Subject: 96-channel pipetting workstation for the bench

Hello,

Our customers are small biology labs that fill and copy 96-well plates by hand. They need a benchtop workstation that pipettes all 96 wells at once, at 9 mm pitch. We expect to sell 150 a year. It is a middle-priced instrument: accuracy comes before the last saving, but it must cost far less than a large robot.

It should hold a rack of tips and three plates or reservoirs at once, all on the standard 127.76 x 85.48 mm footprint. Ware up to 120 mm tall must pass under fitted tips. Users also need single columns of eight for dilution series.

The tips are bought loose: 200 µl, 50 mm long, with a bore of 5.2 mm at the mouth that narrows 0.07 mm per mm. The collar is 7.2 mm across and 10 mm high, the stem below it 5.5 mm. Each tip needs about 8 N to seal. Please include a rack for them that survives 121 °C in an autoclave. Volumes run from 5 to 200 µl in steps of 0.1 µl, within 0.3 µl at 5 µl. Only disposable or washable ware may touch the sample.

At rest it may take 700 mm of bench width, 450 mm of depth and 650 mm of height; in motion, 1,200 mm of width. Two people carry it, so keep it under 50 kg. Pressing down anywhere with 80 N must not tip it.

Wherever a hand can be caught, moving parts may press with 150 N at most, the limit in our safety rules. Nothing raised may fall when power is lost. After an emergency stop or a power cut, a trapped hand must come free without tools.

Labs are at 15 to 35 °C, wipe everything with 70% ethanol and spill plates; spills must not reach drives or electrics. Supply is 100 to 240 V through a standard C14 inlet.

We assemble in house. Around us are the usual instrument-trade suppliers: foundries, moulders, sheet-metal and machine shops, printing bureaus, gear and spring makers, electronics, finishing and catalogue parts.

---

## What 96 tips ask of the machine

Seating a full rack takes 96 × 8 = 768 N, so the frame is designed for 800 N. That is over five times what a hand may feel, so the machine needs two force levels.

Volume error sets the piston drive. With a 4 mm piston (12.57 µl per mm), 0.3 µl is only 0.024 mm of play.

Ware of 120 mm plus a 50 mm tip sets the height of the raised head. Only tips and washable ware may touch the sample, so an air cushion separates it from the pistons.

## Move the plates or move the head?

| Choice | Option | Result |
|---|---|---|
| Bringing ware under the head | **Row of four on a sliding deck** | 616 mm wide at rest, 1,060 mm in motion; one fixed, stiff column |
| | Fixed row, travelling head | Needs less bench, but the 800 N frame must travel 441 mm |
| | Turntable | Four plates fit in a 325 mm circle, but it can't shift a plate 9 mm in a straight line for column work |
| Piston diameter | 3 mm | 28 mm stroke for 200 µl; a taller head |
| | **4 mm** | 16 mm stroke |
| | 6 mm | The same seal needs an 8.6 mm gland, which leaves 0.4 mm of wall at 9 mm pitch |
| Lift screw | Self-locking screw | Holds without a brake, but a trapped user can't push the head up |
| | **Ball screw with brake** | Can be driven back once the brake is freed |

The bench allows 1,200 mm in motion, so the sliding deck wins.

In column work the head's left column serves the three left nests, and its right column the three right ones. With the left column alone, the deck would have to travel 98 mm further to serve the right nest in full. Both side walls of the skirt are therefore cut back by 5.5 mm: uncut, they would reach 4 mm below the mouths of the tips that stay in the rack.

## Closing 800 N around an open front

Two 12 mm aluminium cheeks stand on a steel base plate. Their toes carry the deck's bed, and their legs carry the upright. Each leg is 87 mm deep, and its stress is about 5 MPa (800 N × 161.5 mm on both legs, plus direct pull). The toes, 21 mm deep, would see 800 × 118 / 1,764 = 54 MPa without the base plate's help, far below the alloy's yield of about 275 MPa, so stiffness governs.

The head hangs on two arms that pass through slots in the upright to a saddle on two rails. Tip force acts 168 mm in front of the lift screw. With carriages 48 mm apart, each takes 800 × 168 / 48 / 2 = 1,400 N. The upright's middle strip, between the slots, is the softest piece of this loop. The lift therefore has 3 mm beyond the 165 mm at which tips seat.

The deck's four carriages are fixed to the bed under the head, and the rails move with the deck. A full rack's force falls midway between the carriages, 200 N on each. A pinion in the bed drives a rack under the deck.

The base plate is 25 mm thick because it is also ballast. With the deck fully out, its end is about 407 mm outside the feet. At an estimated 44 kg, with 7 kg in the deck, (44 × 122.5 − 7 × 222) × 9.81 / 407 ≈ 92 N lifts two feet. A 12 mm plate would save 7.8 kg and bring that down to about 69 N, below the 80 N asked.

## Ninety-six pistons without play

A stepper turns an 8 x 2 ball screw with a preloaded nut. In half steps, a 200-step motor moves 0.005 mm, or 0.063 µl. A sponge pad presses every piston head on its seat, so the heads don't lift when the stroke reverses. They float sideways and centre in their guide sleeves.

Each piston runs through a 4 x 1.5 O-ring in a 6.6 mm gland: (1.5 − 1.3) / 1.5 = 13% squeeze. The full draw is 17 mm, 214 µl. Driving 2 mm below zero blows out the last drop.

A further 7 mm pushes the stripper plate down. Freeing all tips together would take about 900 N, plus an estimated 290 N of seal drag and 30 N of springs. That exceeds the drive's 1 kN. The plate's underside therefore has three levels, 0.75 mm apart, which free 32 tips at a time at about 620 N.

## Two force levels and a way out

Going down, motor torque is held to 0.04 N·m. That gives about 57 N at the screw, or 117 N with the head's weight; 0.06 N·m would give 145 N, only 5 N below what a hand may feel. A single column takes 8 × 8 = 64 N and is seated at this lower limit. Drag leaves an estimated 67 to 87 N for it, so its seal has to be tested. The upper limit, 0.7 N·m for about 1 kN, passes through a sensor that answers only in the last 2 mm of tip loading. By then the nozzles are 5 mm inside the tips. A swapped lead could let in full force too early, so this sensor's plug fits no other socket, and its socket takes no other plug. The final test of each machine calls for full force with the head raised, which must be refused.

The deck's stepper gives 1 N·m / 7.2 mm = 139 N, though the deck needs only about 15 N. Momentum comes on top, as it does for the head, so a lower current and both speeds must be worked out.

A spring-applied brake holds the lift. A button on the left side frees it electrically. In a power cut the supply can't open the brake, so a pack of sixteen AAA cells on the chassis feeds the button: 16 × 1.5 = 24 V when fresh. Whether worn cells still open the brake has to be tested. The brake draws 0.25 A, so a minute's press takes about 4 mAh of some 1,000. The controller tests the pack under load at every start and says when to change it.

## Pieces for 150 machines a year

| Pieces | Material and process | What it asks of the shape |
|---|---|---|
| Base plate | S235, laser cut, powder coated | One thickness |
| Cheeks, upright, arms, bed, deck, head plates, tip rack | 6061-T6, milled; painted, anodised or left plain | Round inside corners; seats left bare |
| Nozzles (14,400 a year) | Stainless 303, turned, socket broached | Thread relief |
| Pistons (14,400 a year) | Stainless 304, headed and ground | No undercut; chamfer for the seal |
| Rack; pinion | Stainless 303, sawn and milled; brass, turned and hobbed | Room for the hob |
| Covers, skirt, chassis | 5052-H32, laser cut; all but the flat ones bent | Holes clear of bends |
| Front panel, column trim | Polyurethane, vacuum cast | Draft; no steel tool |
| Apron, base trim, spine cover, bezel | PA12, printed | Must fit the printer |
| Trays (600 a year) | PP, moulded | Draft and even walls |

Motors, ball screws, guides, bushes, sleeves, seals, sensors, switches, display, power supply, battery pack and feet are bought.

## Building it from the floor up

1. Cheeks, lift drive and upright go on the base plate.
2. The head is built and leak-tested aside. It then slides onto the arms from the front, against two datum pins.
3. Skirt, apron and bed follow, then front panel with screen, electrics and covers.
4. The deck goes on last. Its motor is slid into mesh and tightened through a window in the base plate.

## Against the brief

| Target | Verdict |
|---|---|
| 96 channels at 9 mm; 5 to 200 µl | Met: 214 µl full draw |
| 0.1 µl steps | Met: 0.063 µl in half steps |
| Within 0.3 µl at 5 µl | To be tested |
| 8 N per tip | Met by the drive for a full rack, about 1 kN; even seating over all rows, and single columns, to be tested |
| Tip rack and three plates | Met: four nests of 128.5 x 86.2 mm |
| 120 mm ware under fitted tips | Met: 147 mm |
| Single columns | Partly missed: full on all four nests when the rack stands in a middle one, but tips that serve one outer nest in full reach only the nearest column of the other. Beside a rack whose columns are picked, ware in the next nest must be under 25 mm tall; beside a plate that is pipetted by columns, under 43 mm. The next nest is the one to the right for the head's left column, and to the left for its right column |
| 700 x 450 x 650 mm; 1,200 mm in motion | Met: 616 x 388 x 563 mm; 1,060 mm |
| Under 50 kg | To be tested; estimate 44 kg |
| 80 N without tipping | To be tested; about 92 N by calculation |
| 150 N on a hand | To be tested: without momentum, 139 N at the deck, and 117 N by calculation with a rack under the whole head. Missed if full force is called over an empty nest, or while a column is picked and the head overhangs the next nest: 27 mm is still open above the ledge when that force comes in, and no sensor checks for the rack |
| Nothing falls | To be tested; estimated drop 0.6 mm from rest, 11 mm from 200 mm/s. Missed while the brake's button is pressed, in a power cut too, as the head then sinks unless it is held: it weighs 60 N, against an estimated 30 to 50 N of drag |
| Freeing a hand | To be tested, after an emergency stop and on the battery pack in a power cut: an estimated 90 to 110 N lifts the head |
| Sample touches only disposable or washable ware | Met: tips, plates, reservoirs and lift-out trays; a tip holds 268 µl under its nozzle, more than the full draw |
| Rack at 121 °C | Met: anodised solid aluminium |
| Spills | Closed wells of about 320 ml, a sealed bed and a drip ring; to be tested |
| Ethanol; 15 to 35 °C | To be tested on paint, and with the 60 mm fan |
| 100 to 240 V, C14 | Met by the bought supply and inlet |
| Middle price | Not costed; pieces and assembly must be priced before release |

Three more weak spots stay open. Seal drag, not the screw, holds a drawn volume without power, which is still to be tried with full tips. Motor torque alone holds the deck, so it needs a catch for carrying. Leads of one kind, such as those of the two steppers or of the three home sensors, fit each other's sockets and need labels. Neither catch nor labels are in the model yet.

## What comes next

None of this is in the model that follows. Points 1 and 3 hold up its release.

1. Full force must also need a second sensor that sees a rack on its tray squarely under the head; its place has to be worked out. Its socket, too, must take no other plug, as a swapped lead could let in full force over an empty nest.
2. For the buyer: may the ware beside column work stay low, and is it enough that the same tips can't serve both outer nests in full?
3. The lift needs a spring that carries at least 30 N of the head, so that it can't sink when the brake is freed. The lower torque limit must then be set anew.

design.py (build123d, millimetres) builds the pieces and their assembly, and ends with product, the parts list, where each made piece names the folder of its shop programs. Its other words: bodies: what moves as one, the first standing still; joins: how the copies of a body hold; joints: a tree, each at 0 in the pose drawn; after: joints that move first; holds_by: the pair that keeps a setting, or hand, or load; loose: taken away before the rest moves; stops: copies that meet at the end of a range; couples: gears, screws, belts and cables; followers: pushed along until they touch; springs: their two ends; cables: drawn only; order: each copy with the way it comes from, and how far; show: about six seconds of the product at work; comes_out: pulls right out; yearly: how many are made in a year; spec: the ratings, loads, sizes and flows of such a product. Part 1 of 3:

FILE: design.py
"""Benchtop 96-channel pipetting workstation: a sliding deck of four nests under a lifting air-displacement head."""
from collections import namedtuple
from math import acos, atan2, cos, pi, radians, sin, tan

from build123d import *

# x = y = 0 is the middle of the 96 channels; names that end in _X, _Y, _Z are places in the product.

# Housing
HALF_W, FRONT_Y, BACK_Y, TOP_Z, BOTTOM_Z = 125, -106, 256, 561, 15
SHEET, BEND_R, WALL, DRAFT = 2, 2, 3, 0.7
BASE_R, TOP_R = 30, 50
BASE_SEAM_Z, TOP_SEAM_Z, SIDE_FRONT_Y = 54, 506, -63
COLUMN_Y, BROW_Y = 99, -16  # front edge of the side panels, below and above the slope
KNEE_Z, BROW_Z = 319, 419  # ends of the slope
HEEL_R, KNEE_R, BROW_R = 26, 65, 25
TRIM_W, TRIM_H, TRIM_PROUD, TRIM_BAND, TRIM_FLAT = 17, 22, 2, 4, 4
GROOVE, PLAY = 3, 0.4  # the trim's groove takes the edges of the covers
TRIM_SPLIT_Z = 89  # the trim is parted behind the deck
PANEL_H, PANEL_INSET = TRIM_H - 2, 14.6  # the panel is bonded behind the trim's lip
WINDOW_W, WINDOW_Z, WINDOW_TOP_Z, WINDOW_R = 71, 158, 526.6, 12
SPINE_W, SPINE_FLANGE_W, SPINE_FLANGE, SPINE_TOP_Z = 37, 52, 6, 375
EYES, EYE_Y, EYE_T, BIGHT = {-44: 5, -36: 3}, 62, 5, 80  # x and size of the head's cables, and the width of their rolling loop
CLIP, CLIP_HOLE_Y = (16, 24, 4), -8
CABLE_WAY, CABLE_WAY_X, CABLE_WAY_Z = (7, 14), 78, 514  # to the screen, beside the skirt's path
HOOD_W, HOOD_Y, HOOD_Z, HOOD_TOP_Z, HOOD_R, HOOD_BLEND = 85, -50, 363, 530, 10, 4
HALO, HALO_WINDOW = 4, (146, 167)
BEZEL, BEZEL_Z, BEZEL_R, BEZEL_RIM = (194, 183, 15), 441, 20, 5
SCREEN, SCREEN_Z, SCREEN_BEVEL, DISPLAY = (162, 121.5), 455.5, 1.5, (174, 136, 6)
COMPUTER, BEZEL_FLOOR, BEZEL_PAD = (110, 90, 6), 6, 0.5
FOOT_D, FOOT_X, FOOT_YS = 45, 100, (-65, 225)
STOP_X, POWER_X, SWITCH_Z, STOP_TRAVEL, STOP_L = 75, -75, 39, 5, 20
SIDE_FLANGE, REAR_FLANGE, TAB_W = 18, 24, 120
SEAM_RAIL, SEAM_RAIL_L, SEAM_LAP = 15, 258, 4
RELEASE_Y, RELEASE_Z = 60, 450  # the button that frees the lift's brake, on the left side
FAN_Z, INLET, INLET_AT = 500, (31.5, 27.5), (-60, 100)

# Frame
PLATE, FLOOR_T = 12, 25  # the base plate is the lower jaw of the frame, and outweighs a hand on the end of the deck
FLOOR_Z = BOTTOM_Z + SHEET
CHEEK_X, CHEEK_Z, CHEEK_BACK_Y = 95, FLOOR_Z + FLOOR_T, 205
MOTOR_WINDOW, MOTOR_WINDOW_X, SWITCH_NOTCH = (88, 62), -13, (30, 58)
DOWEL_D, DOWEL_L, DOWEL_FIT, DOWEL_PROUD = 4, 12, 3.99, 5
BED_Z, FRAME_TOP_Z = 63, 485
UPRIGHT_Y, UPRIGHT_W = 106, 104
UPRIGHT_BACK_Y = UPRIGHT_Y + PLATE
SHELF_Y, SHELF_T = 130, 15

# Deck
NEST_PITCH, NEST, NEST_DEPTH, NEST_LEAD, NEST_R = 147, (128.5, 86.2), 3, 0.8, 1.5  # SBS nest
NEST_XS = [(i - 1.5) * NEST_PITCH for i in range(4)]
WELL, WELL_R, WELL_FLOOR, BAY_R = (122.5, 80.5), 6, 3, 5.5  # closed wells hold what is spilt
PAN, PAN_R, PAN_FLOOR, SEAM_GAP = (600, 130), 15, 6, 0.2  # the hollow of the carrier
DECK, DECK_Y, DECK_R, DECK_STEP = (616, 144), -4, 22, 1
DECK_FLAT, DECK_FLAT_R = (596, 108), 12  # the top, inside its slopes
DECK_Z, DECK_SEAM_Z, DECK_TOP_Z, DECK_BAND, KEEL_CHAMFER = 78, 106, 133, 4, 6
LABEL, LABEL_X, LABEL_Z = (43, 18), 262, 95.5
DECK_TRAVEL, DECK_RAIL_Y, DECK_BLOCK_X = 222, 38, 43.5
BUMPER, BUMPER_Y, MOTOR_POCKET, MESH_PLAY, PINION_HOLE = (20, 10), -9, (78, 4), 1.4, 18
MODULE, PINION_TEETH, BACKLASH, RACK_TEETH, RACK_W, GEAR_FACE = 0.8, 18, 0.03, 189, 12, 8
PINION_R, HUB_D, HUB_H, SHAFT_D, SHAFT_FLAT = MODULE * PINION_TEETH / 2, 12, 10, 6.35, 2.6
RACK_Y, PINION_BORE = PINION_R - MODULE + RACK_W / 2, SHAFT_D + 0.02

# Profile guides: rail width and height, height over the carriage, its width and length, its screw pitches and thread depth, rail length
Guide = namedtuple("Guide", "w h over block_w block_l across along deep length")
DECK_GUIDE, LIFT_GUIDE = Guide(12, 8, 13, 27, 45.4, 20, 20, 3.5, 586), Guide(15, 10, 16, 32, 42, 25, 20, 4, 280)
BED_TOP_Z = BED_Z + PLATE
DECK_ROOF_Z = BED_TOP_Z + DECK_GUIDE.over
DECK_BAY = (DECK_GUIDE.length + 6, 114)
BUMPER_X = DECK_BAY[0] / 2 - DECK_TRAVEL - BUMPER[0] / 2  # the ends of the bay meet rubber, 8 before they would meet a carriage
PAN_Z, DECK_MOTOR_Z = DECK_ROOF_Z + PAN_FLOOR, BED_Z + MOTOR_POCKET[1]
SPIGOT = (DECK_BAY[0], 2 * DECK_RAIL_Y + DECK_GUIDE.w)  # under the deck's top, round the wells
TOE_Y = -DECK_RAIL_Y - DECK_GUIDE.block_w / 2

# Ware
PITCH, COLUMNS, ROWS = 9, 12, 8
CHANNELS = [((i - (COLUMNS - 1) / 2) * PITCH, (j - (ROWS - 1) / 2) * PITCH) for j in range(ROWS) for i in range(COLUMNS)]
SBS, SBS_R = (127.76, 85.48), 4  # SBS plate footprint
TRAY_Z, TRAY_H, TRAY_WALL, TUB, TUB_DEPTH = DECK_TOP_Z - NEST_DEPTH, 13, 1.8, (121.5, 79.5), 32.5  # deep enough for tips of 59
PIN_GRID, PIN_D, PIN_H, POST_D = (120, 78), 3, 6, 4.6
RACK_Z, RACK_FLANGE, RACK_H, RACK_TOP, RACK_WALL = TRAY_Z + TRAY_H, 3.5, 9, (123, 81), 2
GRIP_L, GRIP_H, GRIP_CHAMFER, GRIP_NOTCH, RACK_CORNER = 100, 7, 4, 5, 7
TIP_HOLE, TIP_LEAD, PIN_HOLE = 5.8, 0.5, PIN_D + 0.4  # tip hole 200
TIP_L, TIP_SEAT, COLLAR = 50, 7, (7.2, 10)  # tip 200

# Head, inside
CONE_Z, CONE_D, CONE_L, CONE_TAPER = 320, 4.75, 10, 0.07  # tip cone 200
NOZZLE_BORE, NOZZLE_STUB, STUB_D, STUB_PITCH, STUB_SEAT = 1.5, 5, 4, 0.5, 7  # M4 x 0.5
STRIPPER_T, STRIPPER_HOLE = 5.5, 6
STRIPPER_STEPS = ((8 * PITCH, 0.75), (4 * PITCH, 1.5))  # width and depth: it frees the tips in three lots of 32
STRIPPER_Z = CONE_Z + TIP_SEAT + 0.5
BLOCK_Z, BLOCK_H, BORE_D = STRIPPER_Z + STRIPPER_T, 40, 4.5
GLAND, GLAND_LEAD, SLEEVE_D = (6.6, 1.9), 0.2, 5.5  # a 4 x 1.5 O-ring is squeezed 13% and fills 74% of the gland; the thickest, 18% and 84%
HEAD_W, HEAD_D, HEAD_R, EDGE_Y = 67, 46, 6, 40
ARM_X, ARM_Z, ARM_H = HEAD_W - PLATE / 2, BLOCK_Z + BLOCK_H, 88
INNER_PLATE = (2 * (HEAD_W - PLATE) - 1, 2 * HEAD_D)
SEAL_T, HOLDER_T, CAP_T, BRIDGE_T = 6, 8, 12, 10
PISTON_D, PISTON_L, PISTON_HEAD = 4, 46, (6, 2)  # 12.6 microlitres a mm
SLEEVE_L, SLEEVE_BORE, SLEEVE_LIP = 4, PISTON_D + 0.07, 4.8  # the sleeves go in from below, against a lip; the press fit closes their bore by 0.03
PAD, PAD_SLOT, PAD_SQUEEZE = (108, 69, 2), 70, 0.7  # firm self-adhesive silicone sponge: about 6 N hold each piston on its seat, against 3 N of drag
DRAW, BLOW_OUT, STRIP = 17, 2, 7  # the full draw is 214 microlitres; a tip holds 268 under its nozzle
HOLDER_Z = ARM_Z + SEAL_T + BLOW_OUT + STRIP
CAP_Z, BRIDGE_Z = HOLDER_Z + HOLDER_T, ARM_Z + ARM_H
NUT_Z = CAP_Z + CAP_T
NUT_H, NUT_D, NUT_FLANGE, NUT_HOLES, NUT_BORE = 16, 14, (27, 4), 14.85, 11  # ball nut 8 x 2, holes on a circle of 21
POST_W, POST_H = 30, BRIDGE_Z - DRAW - NUT_H - NUT_Z
LEAD_D, LEAD, SCREW_WELL = 8, 2, 8  # the screw's end dips through the post into the cap, so that the nut never runs off it
FORK, FORK_X, FLAG_X, FLAG_L = (22, 25.4, 7), 41, 34, 75  # the flag clears the beam below zero: the pistons home downward
ROD_D, ROD_L, ROD_SEAT, BUSH = 6, 110, 12, (8, 16)
ROD_FIT, ROD_SLIDE = ROD_D + 0.03, ROD_D + 0.1  # bonded in the block; they locate seal plate and bridge
BOLT_D, BOLT_L, SPRING_POCKET = 4, 45, (7.5, 19)
SPRING_WIRE, SPRING_D, SPRING_COILS, SPRING_FREE = 0.6, 6, 12, 30
SPRING_Z = ARM_Z - SPRING_POCKET[1]
SPRING_L = BLOCK_Z + BOLT_L - SPRING_Z
SKIRT_RELIEF = (44, 5.5)  # the side walls are cut back to this y, so high that they pass over the tips that stay in the rack when columns are picked
SKIRT_Z, SKIRT_H, SKIRT_Y, SKIRT_BACK_Y = 323, 202, -49, 76  # so tall that no finger gap opens under the hood

# Lift
TIPS_ON = CONE_Z + TIP_SEAT - (RACK_Z + RACK_H + COLLAR[1])  # the stroke that seats the tips
LIFT, LIFT_RAIL_X, LIFT_RAIL_Z, LIFT_BLOCK_ZS = TIPS_ON + 3, 32, 340, (395, 443)  # 3 more for tolerances and spring of the frame
SADDLE_Y, SADDLE_H, SCREW_Y, BALL_D, BALL_LEAD = UPRIGHT_BACK_Y + LIFT_GUIDE.over, 92, 168, 12, 4
BRACKET, BRACKET_Z, BALL_NUT = (56, 44, 24), 407, (22, 27, 42, 8)
BUFFER, BUFFER_X, BEARING = 3, 50, (8, 22, 7)
SHELF_Z, CROWN_Z = ARM_Z - LIFT - BUFFER - SHELF_T, ARM_Z + SADDLE_H + BUFFER
BEARING_FIT = BEARING[1] - 0.01  # K7 seat for bearing 608, which only steadies the screw's end
Motor = namedtuple("Motor", "side pilot holes deep")  # deep: of the flange with its plain holes
NEMA23 = Motor(57, 38.1, 47.14, 5)
SENSOR_D, SENSOR_L, DECK_SENSOR = 8, 40, (-48, RACK_Y)
# Two sensors in the right cheek see the saddle pass: home, and the last 2 mm of tip loading, where alone the lift gets its full torque
LIFT_SENSORS = [(SADDLE_Y + PLATE / 2, z) for z in (ARM_Z + SADDLE_H - 6, ARM_Z - TIPS_ON + 2)]

# Electrics
CHASSIS_Z, CHASSIS_H, SUPPLY, SUPPLY_Z = 295, 360, (97, 159, 30), 255
BATTERY, BATTERY_X, BATTERY_Z = (44, 92, 22), -73, 285  # beside the supply; it feeds the brake's release button in a power cut
DROP_Y = CHEEK_BACK_Y + SHEET + SUPPLY[2] + 4  # cables run down the back of the supply
BOARD, BOARD_Z, STANDOFF = (160, 100, 1.6), 405, 8
BOARD_HOLES = [(x, y) for x in (-75, 0, 75) for y in (-45, 45)]
PLUGS = {"supply": (-64, -41), "power": (-50, -41), "stop": (-36, -41), "deck motor": (-20, -41), "lift motor": (12, -41), "brake": (32, -41), "deck sensor": (48, -41),
         "release": (61, -41), "lift signals": (2, -27), "battery": (40, -27), "zone sensor": (-22, 31),
         "piston motor": (-56, 41), "piston sensor": (-38, 41), "lift sensor": (-22, 41), "fan": (12, 41), "halo": (28, 41), "display": (46, 41)}  # pin 1 on the board; the zone sensor's socket takes no other plug

# Inside the brake's release switch, as depths behind the panel's face
SWITCH_FLOOR, SWITCH_WALL, RELEASE_TRAVEL = 14, 2, 2
STEM_D, STEM_COLLAR, STEM_PLAY = 3.6, (7, 1.5), 0.3
RETURN_WIRE, RETURN_D, RETURN_FREE, RETURN_RATE = 0.5, 5.5, 14, 0.8  # stainless return spring of 5.5 active coils; rate in N a mm
RETURN_L, RETURN_POCKET = 11, 6.5
RELEASE_CURVE = [[s, round(RETURN_RATE * (RETURN_FREE - RETURN_L + s), 1)] for s in (0, RELEASE_TRAVEL)]

UP, DOWN, FRONT, BACK, LEFT, RIGHT = (0, 0, 1), (0, 0, -1), (0, -1, 0), (0, 1, 0), (-1, 0, 0), (1, 0, 0)
ON, UNDER = (Align.CENTER, Align.CENTER, Align.MIN), (Align.CENTER, Align.CENTER, Align.MAX)
CUT = Mode.SUBTRACT


def grid(w, h, at=(0, 0)):
    return [(at[0] + i * w / 2, at[1] + j * h / 2) for i in (-1, 1) for j in (-1, 1)]


def both(x, others):
    return [(s * x, v) for s in (-1, 1) for v in others]


def facing(way, point):
    return Plane(point, z_dir=way).location


def level(z):
    return Location((0, 0, z))


def frontal(y, z=0):
    """Place of a piece whose z looks at the user and whose y points up."""
    return Location((0, y, z), (90, 0, 0))


def rearward(y, z=0):
    return Plane((0, y, z), LEFT, BACK).location


def sideways(x):
    return Plane.YZ.offset(x).location


# Screws: thread, length, what it clamps, and the seat of each head. Those in the drives, guides and head go in with thread locker.
Row = namedtuple("Row", "d length grip seats")
THREAD_PITCH = {3: 0.5, 4: 0.7, 5: 0.8, 6: 1}
CLEARANCE = {2.9: 3.4, 3: 3.4, 3.5: 3.9, 4: 4.5, 4.8: 5.3, 5: 5.5, 6: 6.6}
COUNTERBORE = {3: 6.5, 4: 8, 5: 10}


def row_z(d, length, grip, way, z, points):
    return Row(d, length, grip, [facing(way, (x, y, z)) for x, y in points])


def row_y(d, length, grip, way, y, points):
    return Row(d, length, grip, [facing(way, (x, y, z)) for x, z in points])


def row_x(d, length, grip, x, points, out=1):
    return Row(d, length, grip, [facing((s * out, 0, 0), (s * x, y, z)) for s in (-1, 1) for y, z in points])


RODS, BOLTS, FEET = grid(6 * PITCH, 2 * EDGE_Y), grid(10 * PITCH, 2 * EDGE_Y), both(FOOT_X, FOOT_YS)
FOOT_STUDS = row_z(6, 10, 0, DOWN, FLOOR_Z, FEET)
FLOOR_SCREWS = row_z(5, 35, FLOOR_T, DOWN, FLOOR_Z, both(CHEEK_X, (-35, 35, 130, 190)))
UPRIGHT_SCREWS = row_y(5, 16, 6, FRONT, UPRIGHT_BACK_Y - 6, both(CHEEK_X, (100, 220, 340, 460)))
BED_SCREWS = row_z(5, 16, 6, UP, BED_Z + 6, both(CHEEK_X, (-22, 58)))
SHELF_SCREWS = row_x(5, 20, PLATE, CHEEK_X + PLATE / 2, [(y, SHELF_Z + SHELF_T / 2) for y in (142, 192)])
CROWN_SCREWS = row_x(5, 20, PLATE, CHEEK_X + PLATE / 2, [(y, CROWN_Z + PLATE / 2) for y in (142, 192)])
LIFT_RAIL_SCREWS = row_y(4, 16, 7.5, FRONT, UPRIGHT_BACK_Y - 7.5, both(LIFT_RAIL_X, range(LIFT_RAIL_Z - 120, LIFT_RAIL_Z + 121, 80)))
LIFT_BLOCKS = both(LIFT_RAIL_X, LIFT_BLOCK_ZS)
SADDLE_SCREWS = row_y(3, 12, 8.5, BACK, SADDLE_Y + 8.5, [p for at in LIFT_BLOCKS for p in grid(LIFT_GUIDE.across, LIFT_GUIDE.along, at)])
ARM_SCREWS = row_y(5, 20, PLATE, BACK, SADDLE_Y + PLATE, both(ARM_X, (ARM_Z + 12, ARM_Z + ARM_H / 2, BRIDGE_Z - 12)))
BRACKET_SCREWS = row_y(6, 55, BRACKET[1], BACK, SADDLE_Y + PLATE + BRACKET[1], both(20, [BRACKET_Z + BRACKET[2] / 2]))
BALL_NUT_SCREWS = row_z(4, 16, BALL_NUT[3], UP, BRACKET_Z + BRACKET[2] + BALL_NUT[3], grid(22.6, 22.6, (0, SCREW_Y)))
LIFT_MOTOR_SCREWS = row_z(5, 12, NEMA23.deep, DOWN, SHELF_Z - NEMA23.deep, grid(NEMA23.holes, NEMA23.holes, (0, SCREW_Y)))
BLOCK_SCREWS = row_z(4, 45, 35, DOWN, ARM_Z - 35, grid(2 * ARM_X, 60))
BRIDGE_SCREWS = row_z(4, 20, BRIDGE_T, UP, BRIDGE_Z + BRIDGE_T, grid(2 * ARM_X, 60))
SEAL_SCREWS = row_z(3, 10, 2.5, UP, ARM_Z + 2.5, grid(3 * PITCH, 2 * EDGE_Y))
CAP_SCREWS = row_z(4, 25, CAP_T, UP, NUT_Z, BOLTS)  # their tips push the stripper bolts, and are wider than the sockets in these
NUT_SCREWS = row_z(3, 30, POST_H + NUT_FLANGE[1], UP, NUT_Z + POST_H + NUT_FLANGE[1], grid(NUT_HOLES, NUT_HOLES))
FORK_SCREWS = row_z(3, 12, FORK[2], UP, BRIDGE_Z + BRIDGE_T + FORK[2], [(FORK_X + 7.5, y) for y in (-9.5, 9.5)])
HEAD_CLIP_SCREW = row_z(3, 10, CLIP[2], UP, BRIDGE_Z + BRIDGE_T + CLIP[2], [(BIGHT + sum(EYES) / 2, 24)])
FRAME_CLIP_SCREWS = row_z(3, 10, CLIP[2], UP, FRAME_TOP_Z + CLIP[2], both(CHEEK_X, [150]))
PISTON_MOTOR_SCREWS = row_z(5, 12, NEMA23.deep, UP, BRIDGE_Z + BRIDGE_T + NEMA23.deep, grid(NEMA23.holes, NEMA23.holes))
SKIRT_SCREWS = row_x(3, 8, SHEET, HEAD_W + SHEET, grid(80, 48, (22, ARM_Z + ARM_H / 2)))
DECK_BLOCKS = grid(2 * DECK_BLOCK_X, 2 * DECK_RAIL_Y)
DECK_BLOCK_SCREWS = row_z(3, 12, 9, DOWN, BED_TOP_Z - 9, [p for at in DECK_BLOCKS for p in grid(DECK_GUIDE.along, DECK_GUIDE.across, at)])
# The deck motor floats on its screws: it is slid into mesh, and tightened through the window of the base plate
DECK_MOTOR_SCREWS = row_z(4, 12, NEMA23.deep, DOWN, DECK_MOTOR_Z - NEMA23.deep, grid(NEMA23.holes, NEMA23.holes))
BUMPER_STUDS = row_z(4, 6, 0, UP, BED_TOP_Z, both(BUMPER_X, [BUMPER_Y]))
DECK_RAIL_SCREWS = row_z(4, 10, 3.5, UP, DECK_ROOF_Z + 3.5, [(x, y) for y, x in both(DECK_RAIL_Y, (-275, -150, 0, 150, 275))])  # on the rail's pitch of 25
GEAR_RACK_SCREWS = row_z(4, 10, 3.5, UP, DECK_ROOF_Z + 3.5, [(x, RACK_Y + 1) for x in (-200, -100, 0, 100, 200)])
DECK_SCREWS = row_z(4, 16, PAN_FLOOR, DOWN, DECK_ROOF_Z, both(NEST_PITCH, [-18]) + grid(578, 36))
# Datum pins set the nests under the nozzles from front to back; each piece is pushed against them while its screws are tightened
RAIL_PINS = row_z(DOWEL_D, DOWEL_L, 0, UP, PAN_Z + 3.5, [(x, -(SPIGOT[1] + DOWEL_D) / 2) for x in NEST_XS])  # front rail and deck top
RACK_PINS = row_z(DOWEL_D, DOWEL_L, 0, DOWN, PAN_Z - DOWEL_L - 0.5, [(x, RACK_Y + (RACK_W + DOWEL_D) / 2) for x in NEST_XS])
CARRIAGE_PINS = row_z(DOWEL_D, DOWEL_L, 0, UP, BED_TOP_Z + DOWEL_PROUD, both(DECK_BLOCK_X, [TOE_Y - DOWEL_D / 2]))
TOE_PINS = row_z(DOWEL_D, DOWEL_L, 0, DOWN, BED_Z - DOWEL_PROUD, both(CHEEK_X, [TOE_Y - DOWEL_D / 2]))
HEAD_PINS = row_z(DOWEL_D, DOWEL_L, 0, UP, ARM_Z + DOWEL_PROUD, both(ARM_X, [-EDGE_Y - DOWEL_D / 2]))
LUGS = both(40, [FRONT_Y + TRIM_W + 6, COLUMN_Y - PANEL_H - 6])
LUG_SCREWS = row_z(3, 12, 6, DOWN, BED_Z - 6, LUGS)
SPINE_SCREWS = row_y(3, 10, 2.5, FRONT, UPRIGHT_Y - 2.5, both(45, (185, 245, 305)))
BOSSES, BEZEL_POSTS = both(83, (125, 280)), both(78, (383, 495))
PANEL_SCREWS = row_y(3.5, 22, PLATE, BACK, UPRIGHT_BACK_Y, BOSSES)
BEZEL_SCREWS = row_y(2.9, 13, BEZEL_PAD + WALL + HALO, BACK, HOOD_Y + WALL + BEZEL_PAD, BEZEL_POSTS)  # from inside the hood: the screen comes off as a unit
APRON_SCREWS = row_z(4, 8, SHEET, DOWN, BOTTOM_Z, [(x, FRONT_Y + 12) for x in (-48, 0, 48)])
SIDE_SCREWS = row_z(4, 8, SHEET, DOWN, BOTTOM_Z, both(HALF_W - 11.5, (-20, 85, 185)))
SIDE_NUTS, TOP_NUTS = both(HALF_W - 14, (60, 270, 480)), both(40, [TOP_Z - 14])
REAR_SCREWS = row_y(4, 8, SHEET, BACK, BACK_Y + SHEET, SIDE_NUTS + TOP_NUTS)
FAN_SCREWS = row_y(4.8, 13, SHEET, BACK, BACK_Y + SHEET, grid(50, 50, (0, FAN_Z)))
CHASSIS_SCREWS = row_y(4, 8, SHEET, BACK, CHEEK_BACK_Y + SHEET, grid(2 * CHEEK_X, CHASSIS_H - 30, (0, CHASSIS_Z)))
SUPPLY_SCREWS = row_y(3, 5, SHEET, FRONT, CHEEK_BACK_Y, [(0, SUPPLY_Z + z) for z in (-39, 39)])  # the supply allows 3 of screw inside
BOARD_POSTS = [(x, BOARD_Z + z) for x, z in BOARD_HOLES]
BOARD_SCREWS = row_y(3, 8, BOARD[2], BACK, CHEEK_BACK_Y + STANDOFF + BOARD[2], BOARD_POSTS)
# Earth studs, kept bare of paint; the first takes the incoming earth alone, and each cover has its own wire to the chassis
CHASSIS_STUDS = row_y(4, 12, SHEET, FRONT, CHEEK_BACK_Y, [(x, 150) for x in (55, 75, -55, -75)])
COVER_STUDS = row_y(4, 12, SHEET, BACK, BACK_Y, [*both(HALF_W - 14, [165]), (0, TOP_Z - 14)])
REAR_STUD, FLOOR_EARTH = row_y(4, 12, SHEET, BACK, BACK_Y + SHEET, [(-60, 65)]), row_z(4, 8, 0.8, UP, CHEEK_Z + 0.8, [(-30, 235)])
STUDS = [(seat, row.grip) for row in (CHASSIS_STUDS, COVER_STUDS, REAR_STUD) for seat in row.seats]
EARTHED = ["Chassis-1"] * 4 + ["Left side-1", "Right side-1", "Top cover-1", "Rear panel-1"]

# Places of the pieces that stand upright
CHEEK_AT, ARM_AT = sideways(CHEEK_X - PLATE / 2), sideways(ARM_X - PLATE / 2)
UPRIGHT_AT, SADDLE_AT = frontal(UPRIGHT_BACK_Y), rearward(SADDLE_Y)
SHELF_AT, CROWN_AT, BRACKET_AT = (Location((0, SCREW_Y, z)) for z in (SHELF_Z, CROWN_Z, BRACKET_Z))
HALO_AT, BEZEL_AT = frontal(HOOD_Y, BEZEL_Z), frontal(HOOD_Y - HALO, BEZEL_Z)
FACE_AT = BEZEL_AT * level(BEZEL[2] - WALL)
SPINE_AT, REAR_AT, CHASSIS_AT = frontal(UPRIGHT_Y), rearward(BACK_Y), rearward(CHEEK_BACK_Y, CHASSIS_Z)
BOARD_AT, RELEASE_AT = rearward(CHEEK_BACK_Y + STANDOFF, BOARD_Z), facing(LEFT, (-HALF_W, RELEASE_Y, RELEASE_Z))


def holes(places, d, top, bottom):
    """Cuts a round hole at each place, between two heights on its axis."""
    with Locations(*places), Locations((0, 0, bottom)):
        Cylinder(d / 2, top - bottom, align=ON, mode=CUT)


def screw_holes(at, clear=(), sunk=(), tapped=(), blind=(), studs=(), pins=()):
    """Cuts the holes for rows of screws into the piece that stands at this place."""
    def seats(row):
        return [at.inverse() * seat for seat in row.seats]
    for row in (*clear, *sunk):
        holes(seats(row), CLEARANCE[row.d], 0, -row.grip)
    for row in sunk:
        holes(seats(row), COUNTERBORE[row.d], row.d + 2, 0)
    for row in studs:
        holes(seats(row), row.d + 0.05, 0, -row.grip)
    for row in pins:
        holes(seats(row), DOWEL_FIT, 0, -row.length - 1)
        holes(seats(row), row.d - 0.2, 0, -row.length - 2)
    for row in tapped:
        holes(seats(row), row.d, -row.grip, -row.grip - PLATE)
    for row in blind:
        pitch = THREAD_PITCH[row.d]
        holes(seats(row), row.d, -row.grip, -row.length - 2 * pitch)
        holes(seats(row), row.d - pitch, -row.grip, -row.length - 5 * pitch)


def outline(*corners):
    """A polygon of corners (x, y) or, rounded, (x, y, radius)."""
    with BuildSketch() as sketch:
        Polygon(*[c[:2] for c in corners], align=None)
        for x, y, r in (c for c in corners if len(c) == 3):
            fillet(sketch.vertices().sort_by_distance((x, y, 0))[0], r)
    return sketch.sketch


def rounded(w, h, r, places=((0, 0),)):
    with BuildSketch() as sketch, Locations(*places):
        RectangleRounded(w, h, r)
    return sketch.sketch


def discs(d, places):
    with BuildSketch() as sketch, Locations(*places):
        Circle(d / 2)
    return sketch.sketch


def pad(sketch, start, end, plane=Plane.XY, mode=Mode.ADD, taper=0):
    """Extrudes a sketch between two offsets of a plane."""
    with BuildSketch(plane.offset(start)) as placed:
        add(sketch)
    extrude(placed.sketch, end - start, taper=taper, mode=mode)


def turned(*profile):
    """A solid of revolution about z from (radius, z) corners."""
    with BuildPart() as part:
        with BuildSketch(Plane.XZ):
            add(outline(*profile))
        revolve(axis=Axis.Z)
    return part.part


# ---- Housing
SLOPE_SHIFT = tan(atan2(COLUMN_Y - BROW_Y, BROW_Z - KNEE_Z) / 2)


def slope(ahead):
    """Knee and brow of the column's front line (y, z, radius), so far ahead of the side panels' edge."""
    drop = ahead * SLOPE_SHIFT
    return [(COLUMN_Y - ahead, KNEE_Z - drop, KNEE_R - ahead), (BROW_Y - ahead, BROW_Z - drop, BROW_R + ahead)]


def behind(ahead):
    """Side view of all that lies behind that line."""
    return outline((COLUMN_Y - ahead, 0), *slope(ahead), (BROW_Y - ahead, TOP_Z), (BACK_Y, TOP_Z), (BACK_Y, 0))


def arch(inset, bottom):
    w, top, r = HALF_W - inset, TOP_Z - inset, TOP_R - inset
    return outline((-w, bottom), (w, bottom), (w, top, r), (-w, top, r))


def base_plan(inset, back):
    w, front, r = HALF_W - inset, FRONT_Y + inset, BASE_R - inset
    return outline((-w, front, r), (w, front, r), (w, back), (-w, back))


def swept(section, start, inward, forward, corners):
    """A section (inward, forward) swept both ways from the middle of the machine round (x, y, z, radius) corners."""
    points, edges, last = [Vector(start), *(Vector(c[:3]) for c in corners)], [], Vector(start)
    for before, here, after, corner in zip(points, points[1:], points[2:], corners):
        coming, going = (here - before).normalized(), (after - here).normalized()
        reach = corner[3] * tan(radians(coming.get_angle(going)) / 2)
        edges += [Edge.make_line(last, here - coming * reach), Edge.make_tangent_arc(here - coming * reach, coming, here + going * reach)]
        last = here + going * reach
    edges.append(Edge.make_line(last, points[-1]))
    plane = Plane(start, inward, Vector(inward).cross(Vector(forward)))
    with BuildPart() as part:
        sweep((plane * outline(*section)).face(), Wire(edges))
        mirror(about=Plane.YZ)
    return part.part


COLUMN_PATH = ((0, BROW_Y, TOP_Z), DOWN, FRONT, [(HALF_W, BROW_Y, TOP_Z, TOP_R), *[(HALF_W, *c) for c in slope(0)[::-1]], (HALF_W, COLUMN_Y, TRIM_SPLIT_Z)])
BASE_PATH = ((0, FRONT_Y, BASE_SEAM_Z), BACK, UP, [(HALF_W, FRONT_Y, BASE_SEAM_Z, BASE_R), (HALF_W, COLUMN_Y, BASE_SEAM_Z, HEEL_R), (HALF_W, COLUMN_Y, TRIM_SPLIT_Z - PLAY)])
TRIM_SKIN = [(TRIM_W, PANEL_H), (TRIM_W, TRIM_H), (TRIM_W - TRIM_FLAT, TRIM_H), (0.1 - TRIM_PROUD, TRIM_BAND), (-TRIM_PROUD, 0)]
TRIM_SECTION = [*TRIM_SKIN, (-PLAY, 0), (-PLAY / 2, GROOVE), (SHEET + PLAY / 2, GROOVE), (SHEET + PLAY, 0), (4.8, 0), (5, 5),
                (PANEL_INSET - PLAY - 0.1, PANEL_H - 3), (PANEL_INSET - PLAY, PANEL_H)]


def make_column_trim():
    with BuildPart() as part:
        add(swept(TRIM_SECTION, *COLUMN_PATH))
        split(bisect_by=Plane((0, COLUMN_Y, TRIM_SPLIT_Z), z_dir=(0, tan(radians(DRAFT)), 1)))
    return part.part


def make_base_trim():
    with BuildPart() as part:
        add(swept(TRIM_SECTION, *BASE_PATH))
        with Locations((0, COLUMN_Y - PANEL_H + WALL / 2, BED_Z)):  # cross wall under the front panel
            Box(2 * (HALF_W - PANEL_INSET) + 2, WALL, TRIM_SPLIT_Z - PLAY - BED_Z, align=ON)
        for x, y in LUGS:
            with Locations((x, y - 6 if y < 0 else y, BED_Z)):
                Box(14, 27 if y < 0 else 20, LUG_SCREWS.grip, align=UNDER)
        screw_holes(Location(), clear=[LUG_SCREWS])
    return part.part


def window(more, top):
    """The head's way through the front panel, drafted toward the front."""
    w, z, r = WINDOW_W + more, WINDOW_Z - more, WINDOW_R + more
    with BuildPart() as part:
        pad(outline((-w, z, r), (w, z, r), (w, top, 2), (-w, top, 2)), -UPRIGHT_Y, 1 - HOOD_Y, Plane.XZ, taper=-DRAFT)
    return part.part


def hood(inset):
    plan = rounded(2 * (HOOD_W - inset), HOOD_TOP_Z - HOOD_Z - 2 * inset, HOOD_R - inset, [(0, (HOOD_Z + HOOD_TOP_Z) / 2)])
    with BuildPart() as part:
        pad(plan, -HOOD_Y - inset, -COLUMN_Y / 2, Plane.XZ, taper=-DRAFT)
    return part.part


def cable_ways(z=0):
    return rounded(*CABLE_WAY, 2, both(CABLE_WAY_X, [CABLE_WAY_Z - z]))


def make_front_panel():
    with BuildPart() as ribs:  # window walls, and bosses that reach the upright
        add(window(WALL, KNEE_Z + 16))
        pad(discs(7, BOSSES), -UPRIGHT_Y, -COLUMN_Y / 2, Plane.XZ, taper=-DRAFT)
        pad(behind(PANEL_H - 1), -HALF_W, HALF_W, Plane.YZ, Mode.INTERSECT)
    with BuildPart() as part:
        pad(behind(PANEL_H), -HALF_W, HALF_W, Plane.YZ)
        pad(arch(PANEL_INSET, TRIM_SPLIT_Z), -BACK_Y, -FRONT_Y, Plane.XZ, Mode.INTERSECT)
        add(hood(0))
        fillet(part.edges(Select.NEW), HOOD_BLEND)
        pad(behind(PANEL_H - WALL), -HALF_W, HALF_W, Plane.YZ, CUT)
        add(hood(WALL), mode=CUT)
        add(ribs.part)
        pad(discs(7, BEZEL_POSTS), -HOOD_Y - 1, -HOOD_Y - WALL - BEZEL_PAD, Plane.XZ)
        add(window(0, WINDOW_TOP_Z), mode=CUT)
        pad(discs(2.9, BOSSES), -UPRIGHT_Y, PANEL_H - WALL - COLUMN_Y, Plane.XZ, CUT, 0.55)
        pad(cable_ways(), -HOOD_Y, -HOOD_Y - WALL, Plane.XZ, CUT)
        screw_holes(Location(), clear=[BEZEL_SCREWS])
    return part.part


def make_spine_cover():
    height, foot = UPRIGHT_Y - COLUMN_Y + PANEL_H - 0.5, WINDOW_Z + 2 * PLAY
    with BuildPart() as part:
        with Locations((0, (foot + SPINE_TOP_Z) / 2)):
            Box(2 * SPINE_FLANGE_W, SPINE_TOP_Z - foot, SPINE_FLANGE, align=ON)
            Box(2 * SPINE_W, SPINE_TOP_Z - foot, height, align=ON)
            Box(2 * (SPINE_W - WALL), SPINE_TOP_Z - foot - 2 * WALL, height - WALL, align=ON, mode=CUT)
        with Locations((max(EYES), SPINE_TOP_Z - EYE_T / 2, height - 1)):
            Box(28, EYE_T, UPRIGHT_Y - EYE_Y + 8 - height, align=ON)
        for x, d in EYES.items():  # the cables snap in from the front, with their plugs on
            with Locations(SPINE_AT.inverse() * Location((x, EYE_Y, SPINE_TOP_Z))):
                Cylinder(d / 2, EYE_T, align=UNDER, mode=CUT)
                Box(0.7 * d, 8, EYE_T, align=(Align.CENTER, Align.MAX, Align.MAX), mode=CUT)
        screw_holes(SPINE_AT, clear=[SPINE_SCREWS])
        holes([SPINE_AT.inverse() * s for s in SPINE_SCREWS.seats], 7.5, SPINE_FLANGE, 0)
    return part.part


def make_apron():
    """Front cover of the base."""
    with BuildPart() as part:
        pad(base_plan(0, 0), BOTTOM_Z, BASE_SEAM_Z + GROOVE - PLAY)
        pad(base_plan(WALL + 0.5, 0), FLOOR_Z, TOP_Z, mode=CUT)
        pad(base_plan(SHEET, 0), BASE_SEAM_Z - 1, TOP_Z, mode=CUT)
        pad(rounded(16, 16, 6, both(FOOT_X, FOOT_YS[:1])), 0, FLOOR_Z, mode=CUT)
        split(bisect_by=Plane.XZ.offset(PLAY - SIDE_FRONT_Y))
        holes([facing(FRONT, (STOP_X, FRONT_Y, SWITCH_Z))], 22.3, 0, -5)  # 22 mm panel switch
        holes([facing(FRONT, (POWER_X, FRONT_Y, SWITCH_Z))], 19.3, 0, -5)
        screw_holes(Location(), clear=[APRON_SCREWS])
    return part.part


def flange(length, bend_r=BEND_R):
    """Section of a square bend with its flange: the outer corner is the origin, the flange runs along x, the panel along y."""
    outer = bend_r + SHEET
    return outline((0, 0, outer), (length, 0), (length, SHEET), (SHEET, SHEET, bend_r), (SHEET, outer + 2), (0, outer + 2))


NOTCH = BEND_R + SHEET + 1


def side_front():
    """Front edge of a side panel from the base up, in the trim's groove."""
    reach = GROOVE - PLAY
    return [(SIDE_FRONT_Y, BASE_SEAM_Z + reach), (COLUMN_Y - reach, BASE_SEAM_Z + reach, HEEL_R - reach), *slope(reach), (BROW_Y - reach, TOP_SEAM_Z)]


def make_right_side():
    y, z = BACK_Y - NOTCH, BOTTOM_Z + NOTCH
    with BuildPart() as part:
        pad(outline((SIDE_FRONT_Y, z), *side_front(), (y, TOP_SEAM_Z), (y, z)), HALF_W - SHEET, HALF_W, Plane.YZ)
        pad(flange(SIDE_FLANGE), SIDE_FRONT_Y, y - 1, Plane((HALF_W, 0, BOTTOM_Z), LEFT, BACK))
        pad(flange(REAR_FLANGE), z + 1, TOP_SEAM_Z, Plane((HALF_W, BACK_Y, 0), LEFT, UP))
        screw_holes(Location(), clear=[SIDE_SCREWS], studs=[COVER_STUDS])
        holes([facing(BACK, (x, BACK_Y, h)) for x, h in SIDE_NUTS], 5.4, 0, -SHEET)
    return part.part


def make_left_side():
    with BuildPart() as part:
        add(mirror(make_right_side(), Plane.YZ, mode=Mode.PRIVATE))
        holes([RELEASE_AT], 19.3, 0, -SHEET)
    return part.part


def make_seam_rail():  # it stiffens the top edge of a side panel and closes the seam from behind
    with BuildPart() as part:
        pad(outline((0, 0), (SEAM_RAIL, 0), (SEAM_RAIL, SHEET), (SHEET, SHEET), (SHEET, SEAM_RAIL), (0, SEAM_RAIL)), -SEAM_RAIL_L / 2, SEAM_RAIL_L / 2, Plane.YZ)
    return part.part


def make_top_cover():
    with BuildPart() as part:
        pad(arch(0, TOP_SEAM_Z + PLAY), -BACK_Y, GROOVE - PLAY - BROW_Y, Plane.XZ)
        pad(arch(SHEET, 0), -BACK_Y, -FRONT_Y, Plane.XZ, CUT)
        with Locations((0, BACK_Y, TOP_Z)):
            Box(TAB_W + 2 * SHEET, 2 * NOTCH, 3 * SHEET, mode=CUT)
        pad(flange(REAR_FLANGE), -TAB_W / 2, TAB_W / 2, Plane((0, BACK_Y, TOP_Z), DOWN, LEFT))
        holes([facing(BACK, (x, BACK_Y, z)) for x, z in TOP_NUTS], 5.4, 0, -SHEET)
        screw_holes(Location(), studs=[COVER_STUDS])
    return part.part


def make_rear_panel():
    with BuildPart() as part:
        with BuildSketch():
            add(arch(0, BOTTOM_Z))
            with Locations((-INLET_AT[0], INLET_AT[1])):
                Rectangle(*INLET, mode=CUT)
            with Locations((0, FAN_Z)), GridLocations(0, 7, 1, 6):
                SlotOverall(42, 4, mode=CUT)
            with Locations((0, 175)), GridLocations(60, 9, 3, 5):
                SlotOverall(50, 4, mode=CUT)
        extrude(amount=SHEET)
        screw_holes(REAR_AT, clear=[REAR_SCREWS, FAN_SCREWS], studs=[REAR_STUD])
    return part.part


def make_light_guide():
    with BuildPart() as part:
        pad(bezel_plan(1), 0, HALO)
        pad(rounded(*HALO_WINDOW, 4), 0, HALO, mode=CUT)
        pad(rounded(2 * CABLE_WAY_X + CABLE_WAY[0], CABLE_WAY[1], 2, [(0, CABLE_WAY_Z - BEZEL_Z)]), 0, HALO, mode=CUT)
        screw_holes(HALO_AT, clear=[BEZEL_SCREWS])
    return part.part


def bezel_plan(inset):
    return rounded(BEZEL[0] - 2 * inset, BEZEL[1] - 2 * inset, BEZEL_R - inset)


def make_bezel():
    with BuildPart() as part:
        pad(bezel_plan(0), 0, BEZEL[2])
        chamfer(part.edges().group_by(Axis.Z)[-1], 2)
        pad(bezel_plan(BEZEL_RIM), BEZEL[2] - WALL, BEZEL[2], mode=CUT)
        pad(bezel_plan(BEZEL_RIM + 2.5), BEZEL_FLOOR, BEZEL[2], mode=CUT)
        pad(rounded(DISPLAY[0] + 1, DISPLAY[1] + 1, 1, [(0, SCREEN_Z - BEZEL_Z)]), BEZEL_FLOOR, BEZEL[2] - WALL, mode=CUT)  # the display lies on the floor
        pad(rounded(COMPUTER[0] + 10, HALO_WINDOW[1], 6), 0, BEZEL_FLOOR, mode=CUT)  # room and air for its computer
        pad(cable_ways(BEZEL_Z), 0, BEZEL_FLOOR, mode=CUT)
        holes([(x, z - BEZEL_Z) for x, z in BEZEL_POSTS], 2.3, BEZEL_FLOOR, 0)
    return part.part


def make_screen_face():
    with BuildPart() as part:
        pad(bezel_plan(BEZEL_RIM + 0.5), 0, WALL)
        pad(rounded(*SCREEN, 2, [(0, SCREEN_Z - BEZEL_Z)]), 0, WALL, mode=CUT)
        chamfer(part.faces().sort_by(Axis.Z)[-1].inner_wires()[0].edges(), SCREEN_BEVEL)
    return part.part


# ---- Frame and lift
def make_base_plate():
    with BuildPart() as part:
        pad(base_plan(BEND_R + SHEET, BACK_Y - 4), 0, FLOOR_T)
        pad(rounded(*MOTOR_WINDOW, 4, [(MOTOR_WINDOW_X, 0)]), 0, FLOOR_T, mode=CUT)
        pad(rounded(SWITCH_NOTCH[0], 2 * SWITCH_NOTCH[1], 6, [(x, FRONT_Y) for x in (STOP_X, POWER_X)]), 0, FLOOR_T, mode=CUT)
        screw_holes(level(FLOOR_Z), clear=[FLOOR_SCREWS], blind=[FOOT_STUDS, APRON_SCREWS, SIDE_SCREWS, FLOOR_EARTH])
    return part.part


def make_cheek():
    """Its toe carries the bed and its leg the upright, which closes the force of tip loading."""
    y = UPRIGHT_BACK_Y
    with BuildPart() as part:
        pad(outline((TOE_Y, CHEEK_Z), (CHEEK_BACK_Y, CHEEK_Z), (CHEEK_BACK_Y, FRAME_TOP_Z), (y, FRAME_TOP_Z), (y, BED_Z, 9), (TOE_Y, BED_Z)), 0, PLATE)
        holes(LIFT_SENSORS, SENSOR_D, PLATE, 0)
        screw_holes(CHEEK_AT, clear=[SHELF_SCREWS, CROWN_SCREWS], blind=[FLOOR_SCREWS, UPRIGHT_SCREWS, BED_SCREWS, CHASSIS_SCREWS, FRAME_CLIP_SCREWS])
    return part.part


ARM_SLOT = (PLATE + 2, ARM_H + LIFT + 18)


def make_upright():
    foot = BED_Z + 12
    with BuildPart() as part:
        with BuildSketch():
            with Locations((0, (foot + FRAME_TOP_Z) / 2)):
                RectangleRounded(2 * UPRIGHT_W, FRAME_TOP_Z - foot, 3)
            with Locations(*both(ARM_X, [ARM_Z + (ARM_H - LIFT) / 2])):
                SlotOverall(ARM_SLOT[1], ARM_SLOT[0], rotation=90, mode=CUT)
        extrude(amount=PLATE)
        screw_holes(UPRIGHT_AT, clear=[PANEL_SCREWS], sunk=[UPRIGHT_SCREWS, LIFT_RAIL_SCREWS], tapped=[SPINE_SCREWS])
    return part.part


def cross_plate(thickness):
    with Locations((0, (SHELF_Y + CHEEK_BACK_Y - 1) / 2 - SCREW_Y)):
        Box(2 * CHEEK_X - PLATE, CHEEK_BACK_Y - 1 - SHELF_Y, thickness, align=ON)


def make_motor_shelf():
    with BuildPart() as part:
        cross_plate(SHELF_T)
        holes([(0, 0)], NEMA23.pilot + 0.1, SHELF_T, 0)  # NEMA 23
        screw_holes(SHELF_AT, blind=[LIFT_MOTOR_SCREWS, SHELF_SCREWS])
    return part.part


def make_crown_plate():
    with BuildPart() as part:
        cross_plate(PLATE)
        holes([(0, 0)], BEARING[1] - 4, PLATE, 0)
        holes([(0, 0)], BEARING_FIT, PLATE, PLATE - BEARING[2])
        screw_holes(CROWN_AT, blind=[CROWN_SCREWS])
    return part.part


def make_saddle():
    with BuildPart() as part:
        pad(rounded(2 * HEAD_W + 4, SADDLE_H, 3, [(0, ARM_Z + SADDLE_H / 2)]), 0, PLATE)
        screw_holes(SADDLE_AT, clear=[ARM_SCREWS], sunk=[SADDLE_SCREWS], tapped=[BRACKET_SCREWS])
    return part.part


def make_nut_bracket():
    with BuildPart() as part:
        Box(*BRACKET, align=ON)
        holes([(0, 0)], BALL_NUT[0] + 0.2, BRACKET[2], 0)
        screw_holes(BRACKET_AT, clear=[BRACKET_SCREWS], blind=[BALL_NUT_SCREWS])
    return part.part


def make_arm():
    with BuildPart() as part:
        pad(outline((-EDGE_Y, ARM_Z), (SADDLE_Y, ARM_Z), (SADDLE_Y, BRIDGE_Z), (-EDGE_Y, BRIDGE_Z)), 0, PLATE)
        screw_holes(ARM_AT, tapped=[SKIRT_SCREWS], blind=[ARM_SCREWS, BLOCK_SCREWS, BRIDGE_SCREWS])
    return part.part

# ---- Head, inside. With the lift down and the skirt off, eight screws free it, and it slides off the arms to the front
def make_cylinder_block():
    with BuildPart() as part:
        pad(rounded(2 * HEAD_W, 2 * HEAD_D, HEAD_R), 0, BLOCK_H)
        holes(CHANNELS, STUB_D, STUB_SEAT, 0)
        holes(CHANNELS, BORE_D, BLOCK_H, STUB_SEAT)
        with Locations(*[(x, y, BLOCK_H) for x, y in CHANNELS]):
            CounterSinkHole(GLAND[0] / 2, GLAND[0] / 2 + GLAND_LEAD, GLAND[1], 60)
        holes(RODS, ROD_FIT, BLOCK_H, BLOCK_H - ROD_SEAT)
        holes(RODS, ROD_D - 0.2, BLOCK_H, BLOCK_H - ROD_SEAT - 1)
        holes(BOLTS, BOLT_D + 0.2, BLOCK_H, 0)
        holes(BOLTS, SPRING_POCKET[0], BLOCK_H, BLOCK_H - SPRING_POCKET[1])
        screw_holes(level(BLOCK_Z), sunk=[BLOCK_SCREWS], blind=[SEAL_SCREWS], pins=[HEAD_PINS])
    return part.part


def make_seal_plate():
    with BuildPart() as part:
        pad(rounded(2 * (HEAD_W - PLATE) - 0.2, INNER_PLATE[1], 3), 0, SEAL_T)  # it centres the head between the arms
        holes(CHANNELS, SLEEVE_D, SLEEVE_L, 0)
        holes(CHANNELS, SLEEVE_D - 0.2, SLEEVE_L + 0.2, 0)
        holes(CHANNELS, SLEEVE_LIP, SEAL_T, 0)
        holes(RODS, ROD_SLIDE, SEAL_T, 0)
        holes(BOLTS, SPRING_POCKET[0], SEAL_T, 0)
        screw_holes(level(ARM_Z), sunk=[SEAL_SCREWS])
    return part.part


def make_piston_plate():
    with BuildPart() as part:
        pad(rounded(*INNER_PLATE, 3), 0, HOLDER_T)
        holes(CHANNELS, PISTON_D + 0.3, HOLDER_T, 0)
        holes(CHANNELS, PISTON_HEAD[0] + 0.5, HOLDER_T, HOLDER_T - PISTON_HEAD[1] + PAD_SQUEEZE)  # the heads float sideways, so the pistons centre in their sleeves
        holes(RODS, BUSH[0] + 0.4, HOLDER_T, 0)
        screw_holes(level(HOLDER_Z), tapped=[CAP_SCREWS])
    return part.part


def make_piston_pad():
    with BuildPart() as part:
        pad(rounded(*PAD[:2], 1), 0, PAD[2])
    return part.part


def make_piston_cap():
    with BuildPart() as part:
        pad(rounded(*INNER_PLATE, 3), 0, CAP_T)
        Box(INNER_PLATE[0], PAD_SLOT, PAD[2], align=ON, mode=CUT)
        holes(RODS, BUSH[0], CAP_T, 0)
        holes([(FLAG_X, 0)], 4, CAP_T, 0)
        holes([(0, 0)], NUT_BORE, CAP_T, CAP_T - SCREW_WELL)
        screw_holes(level(CAP_Z), clear=[CAP_SCREWS], tapped=[NUT_SCREWS])
    return part.part


def make_bridge():
    with BuildPart() as part:
        pad(rounded(2 * HEAD_W, 2 * HEAD_D, HEAD_R), 0, BRIDGE_T)
        holes([(0, 0)], LEAD_D + 2.5, BRIDGE_T, 0)
        holes([(0, 0)], NEMA23.pilot + 0.1, BRIDGE_T, BRIDGE_T - 2)  # NEMA 23
        holes(RODS, ROD_SLIDE, BRIDGE_T, 0)
        holes([(FLAG_X, 0)], 5.5, BRIDGE_T, 0)
        screw_holes(level(BRIDGE_Z), clear=[BRIDGE_SCREWS], tapped=[PISTON_MOTOR_SCREWS, FORK_SCREWS, HEAD_CLIP_SCREW])
    return part.part


def make_stripper_plate():
    with BuildPart() as part:
        pad(rounded(INNER_PLATE[0], INNER_PLATE[1] - 2, 3), 0, STRIPPER_T)
        for width, depth in STRIPPER_STEPS:
            Box(width, INNER_PLATE[1], depth, align=ON, mode=CUT)
        holes(CHANNELS, STRIPPER_HOLE, STRIPPER_T, 0)
        holes(BOLTS, 3, STRIPPER_T, 0)
    return part.part


NOZZLE_D, NOZZLE_SHOULDER, RELIEF, SOCKET = CONE_D + CONE_L * CONE_TAPER, BLOCK_Z - CONE_Z, (3.3, 1.5), (1.52, 2)
NOZZLE_L, NOSE_D, NOSE_L = NOZZLE_SHOULDER + NOZZLE_STUB, 2.8, 1  # the nose finds a tip that stands 1.2 off; tray, rack and tip stray 0.85


def make_nozzle():
    """Screwed in with thread sealant, by a hexagon key in its air way; the shoulder takes the force of tip loading."""
    neck, neck_z = RELIEF[0] / 2, NOZZLE_SHOULDER + RELIEF[1]
    with BuildPart() as part:
        add(turned((NOZZLE_BORE / 2, 0), (NOSE_D / 2, 0), ((CONE_D + NOSE_L * CONE_TAPER) / 2, NOSE_L), (NOZZLE_D / 2, CONE_L), (NOZZLE_D / 2, NOZZLE_SHOULDER),
                   (neck, NOZZLE_SHOULDER), (neck, neck_z), (STUB_D / 2, neck_z), (STUB_D / 2, NOZZLE_L - 0.4), (STUB_D / 2 - 0.4, NOZZLE_L), (NOZZLE_BORE / 2, NOZZLE_L)))
        with BuildSketch():
            RegularPolygon(SOCKET[0] / 2, 6, major_radius=False)
        extrude(amount=SOCKET[1], mode=CUT)
    return part.part


def make_piston():
    r, (head_d, head_h) = PISTON_D / 2, PISTON_HEAD
    return turned((0, 0), (r - 0.3, 0), (r, 0.8), (r, PISTON_L - head_h), (head_d / 2, PISTON_L - head_h), (head_d / 2, PISTON_L, 0.3), (0, PISTON_L))


def make_nut_post():
    with BuildPart() as part:
        pad(rounded(POST_W, POST_W, 3), 0, POST_H)
        holes([(0, 0)], NUT_BORE, POST_H, 0)
        screw_holes(level(NUT_Z), clear=[NUT_SCREWS])
    return part.part


def make_stripper_spring():
    return ring(SPRING_D - 2 * SPRING_WIRE, SPRING_D, SPRING_L)


def make_skirt():
    def plan(inset, back):
        w, y, r = HEAD_W + SHEET - inset, SKIRT_Y + inset, HEAD_R + SHEET - inset
        return outline((-w, y, r), (w, y, r), (w, back), (-w, back))
    with BuildPart() as part:
        pad(plan(0, SKIRT_BACK_Y), 0, SKIRT_H)
        pad(plan(SHEET, BACK_Y), 0, SKIRT_H, mode=CUT)
        with Locations(*both(HEAD_W, [SKIRT_RELIEF[0]])):
            Box(2 * HEAD_R, 2 * HEAD_W, SKIRT_RELIEF[1], align=(Align.CENTER, Align.MAX, Align.MIN), mode=CUT)
        screw_holes(level(SKIRT_Z), clear=[SKIRT_SCREWS])
    return part.part


# ---- Deck
def make_bed():
    """The dark insert of the base; it carries the deck's carriages and motor."""
    with BuildPart() as part:
        pad(base_plan(TRIM_W + PLAY, COLUMN_Y - PANEL_H - PLAY), 0, PLATE)
        holes([(0, 0)], *MOTOR_POCKET, 0)
        holes([(0, 0)], NEMA23.pilot + MESH_PLAY, MOTOR_POCKET[1] + 2, 0)
        holes([(0, 0)], PINION_HOLE, PLATE, 0)
        holes([DECK_SENSOR], SENSOR_D, PLATE, 0)
        screw_holes(level(BED_Z), sunk=[DECK_BLOCK_SCREWS, BED_SCREWS], tapped=[DECK_MOTOR_SCREWS], blind=[LUG_SCREWS, BUMPER_STUDS], pins=[CARRIAGE_PINS, TOE_PINS])
    return part.part


def nests(size, r):
    return rounded(*size, r, [(x, 0) for x in NEST_XS])
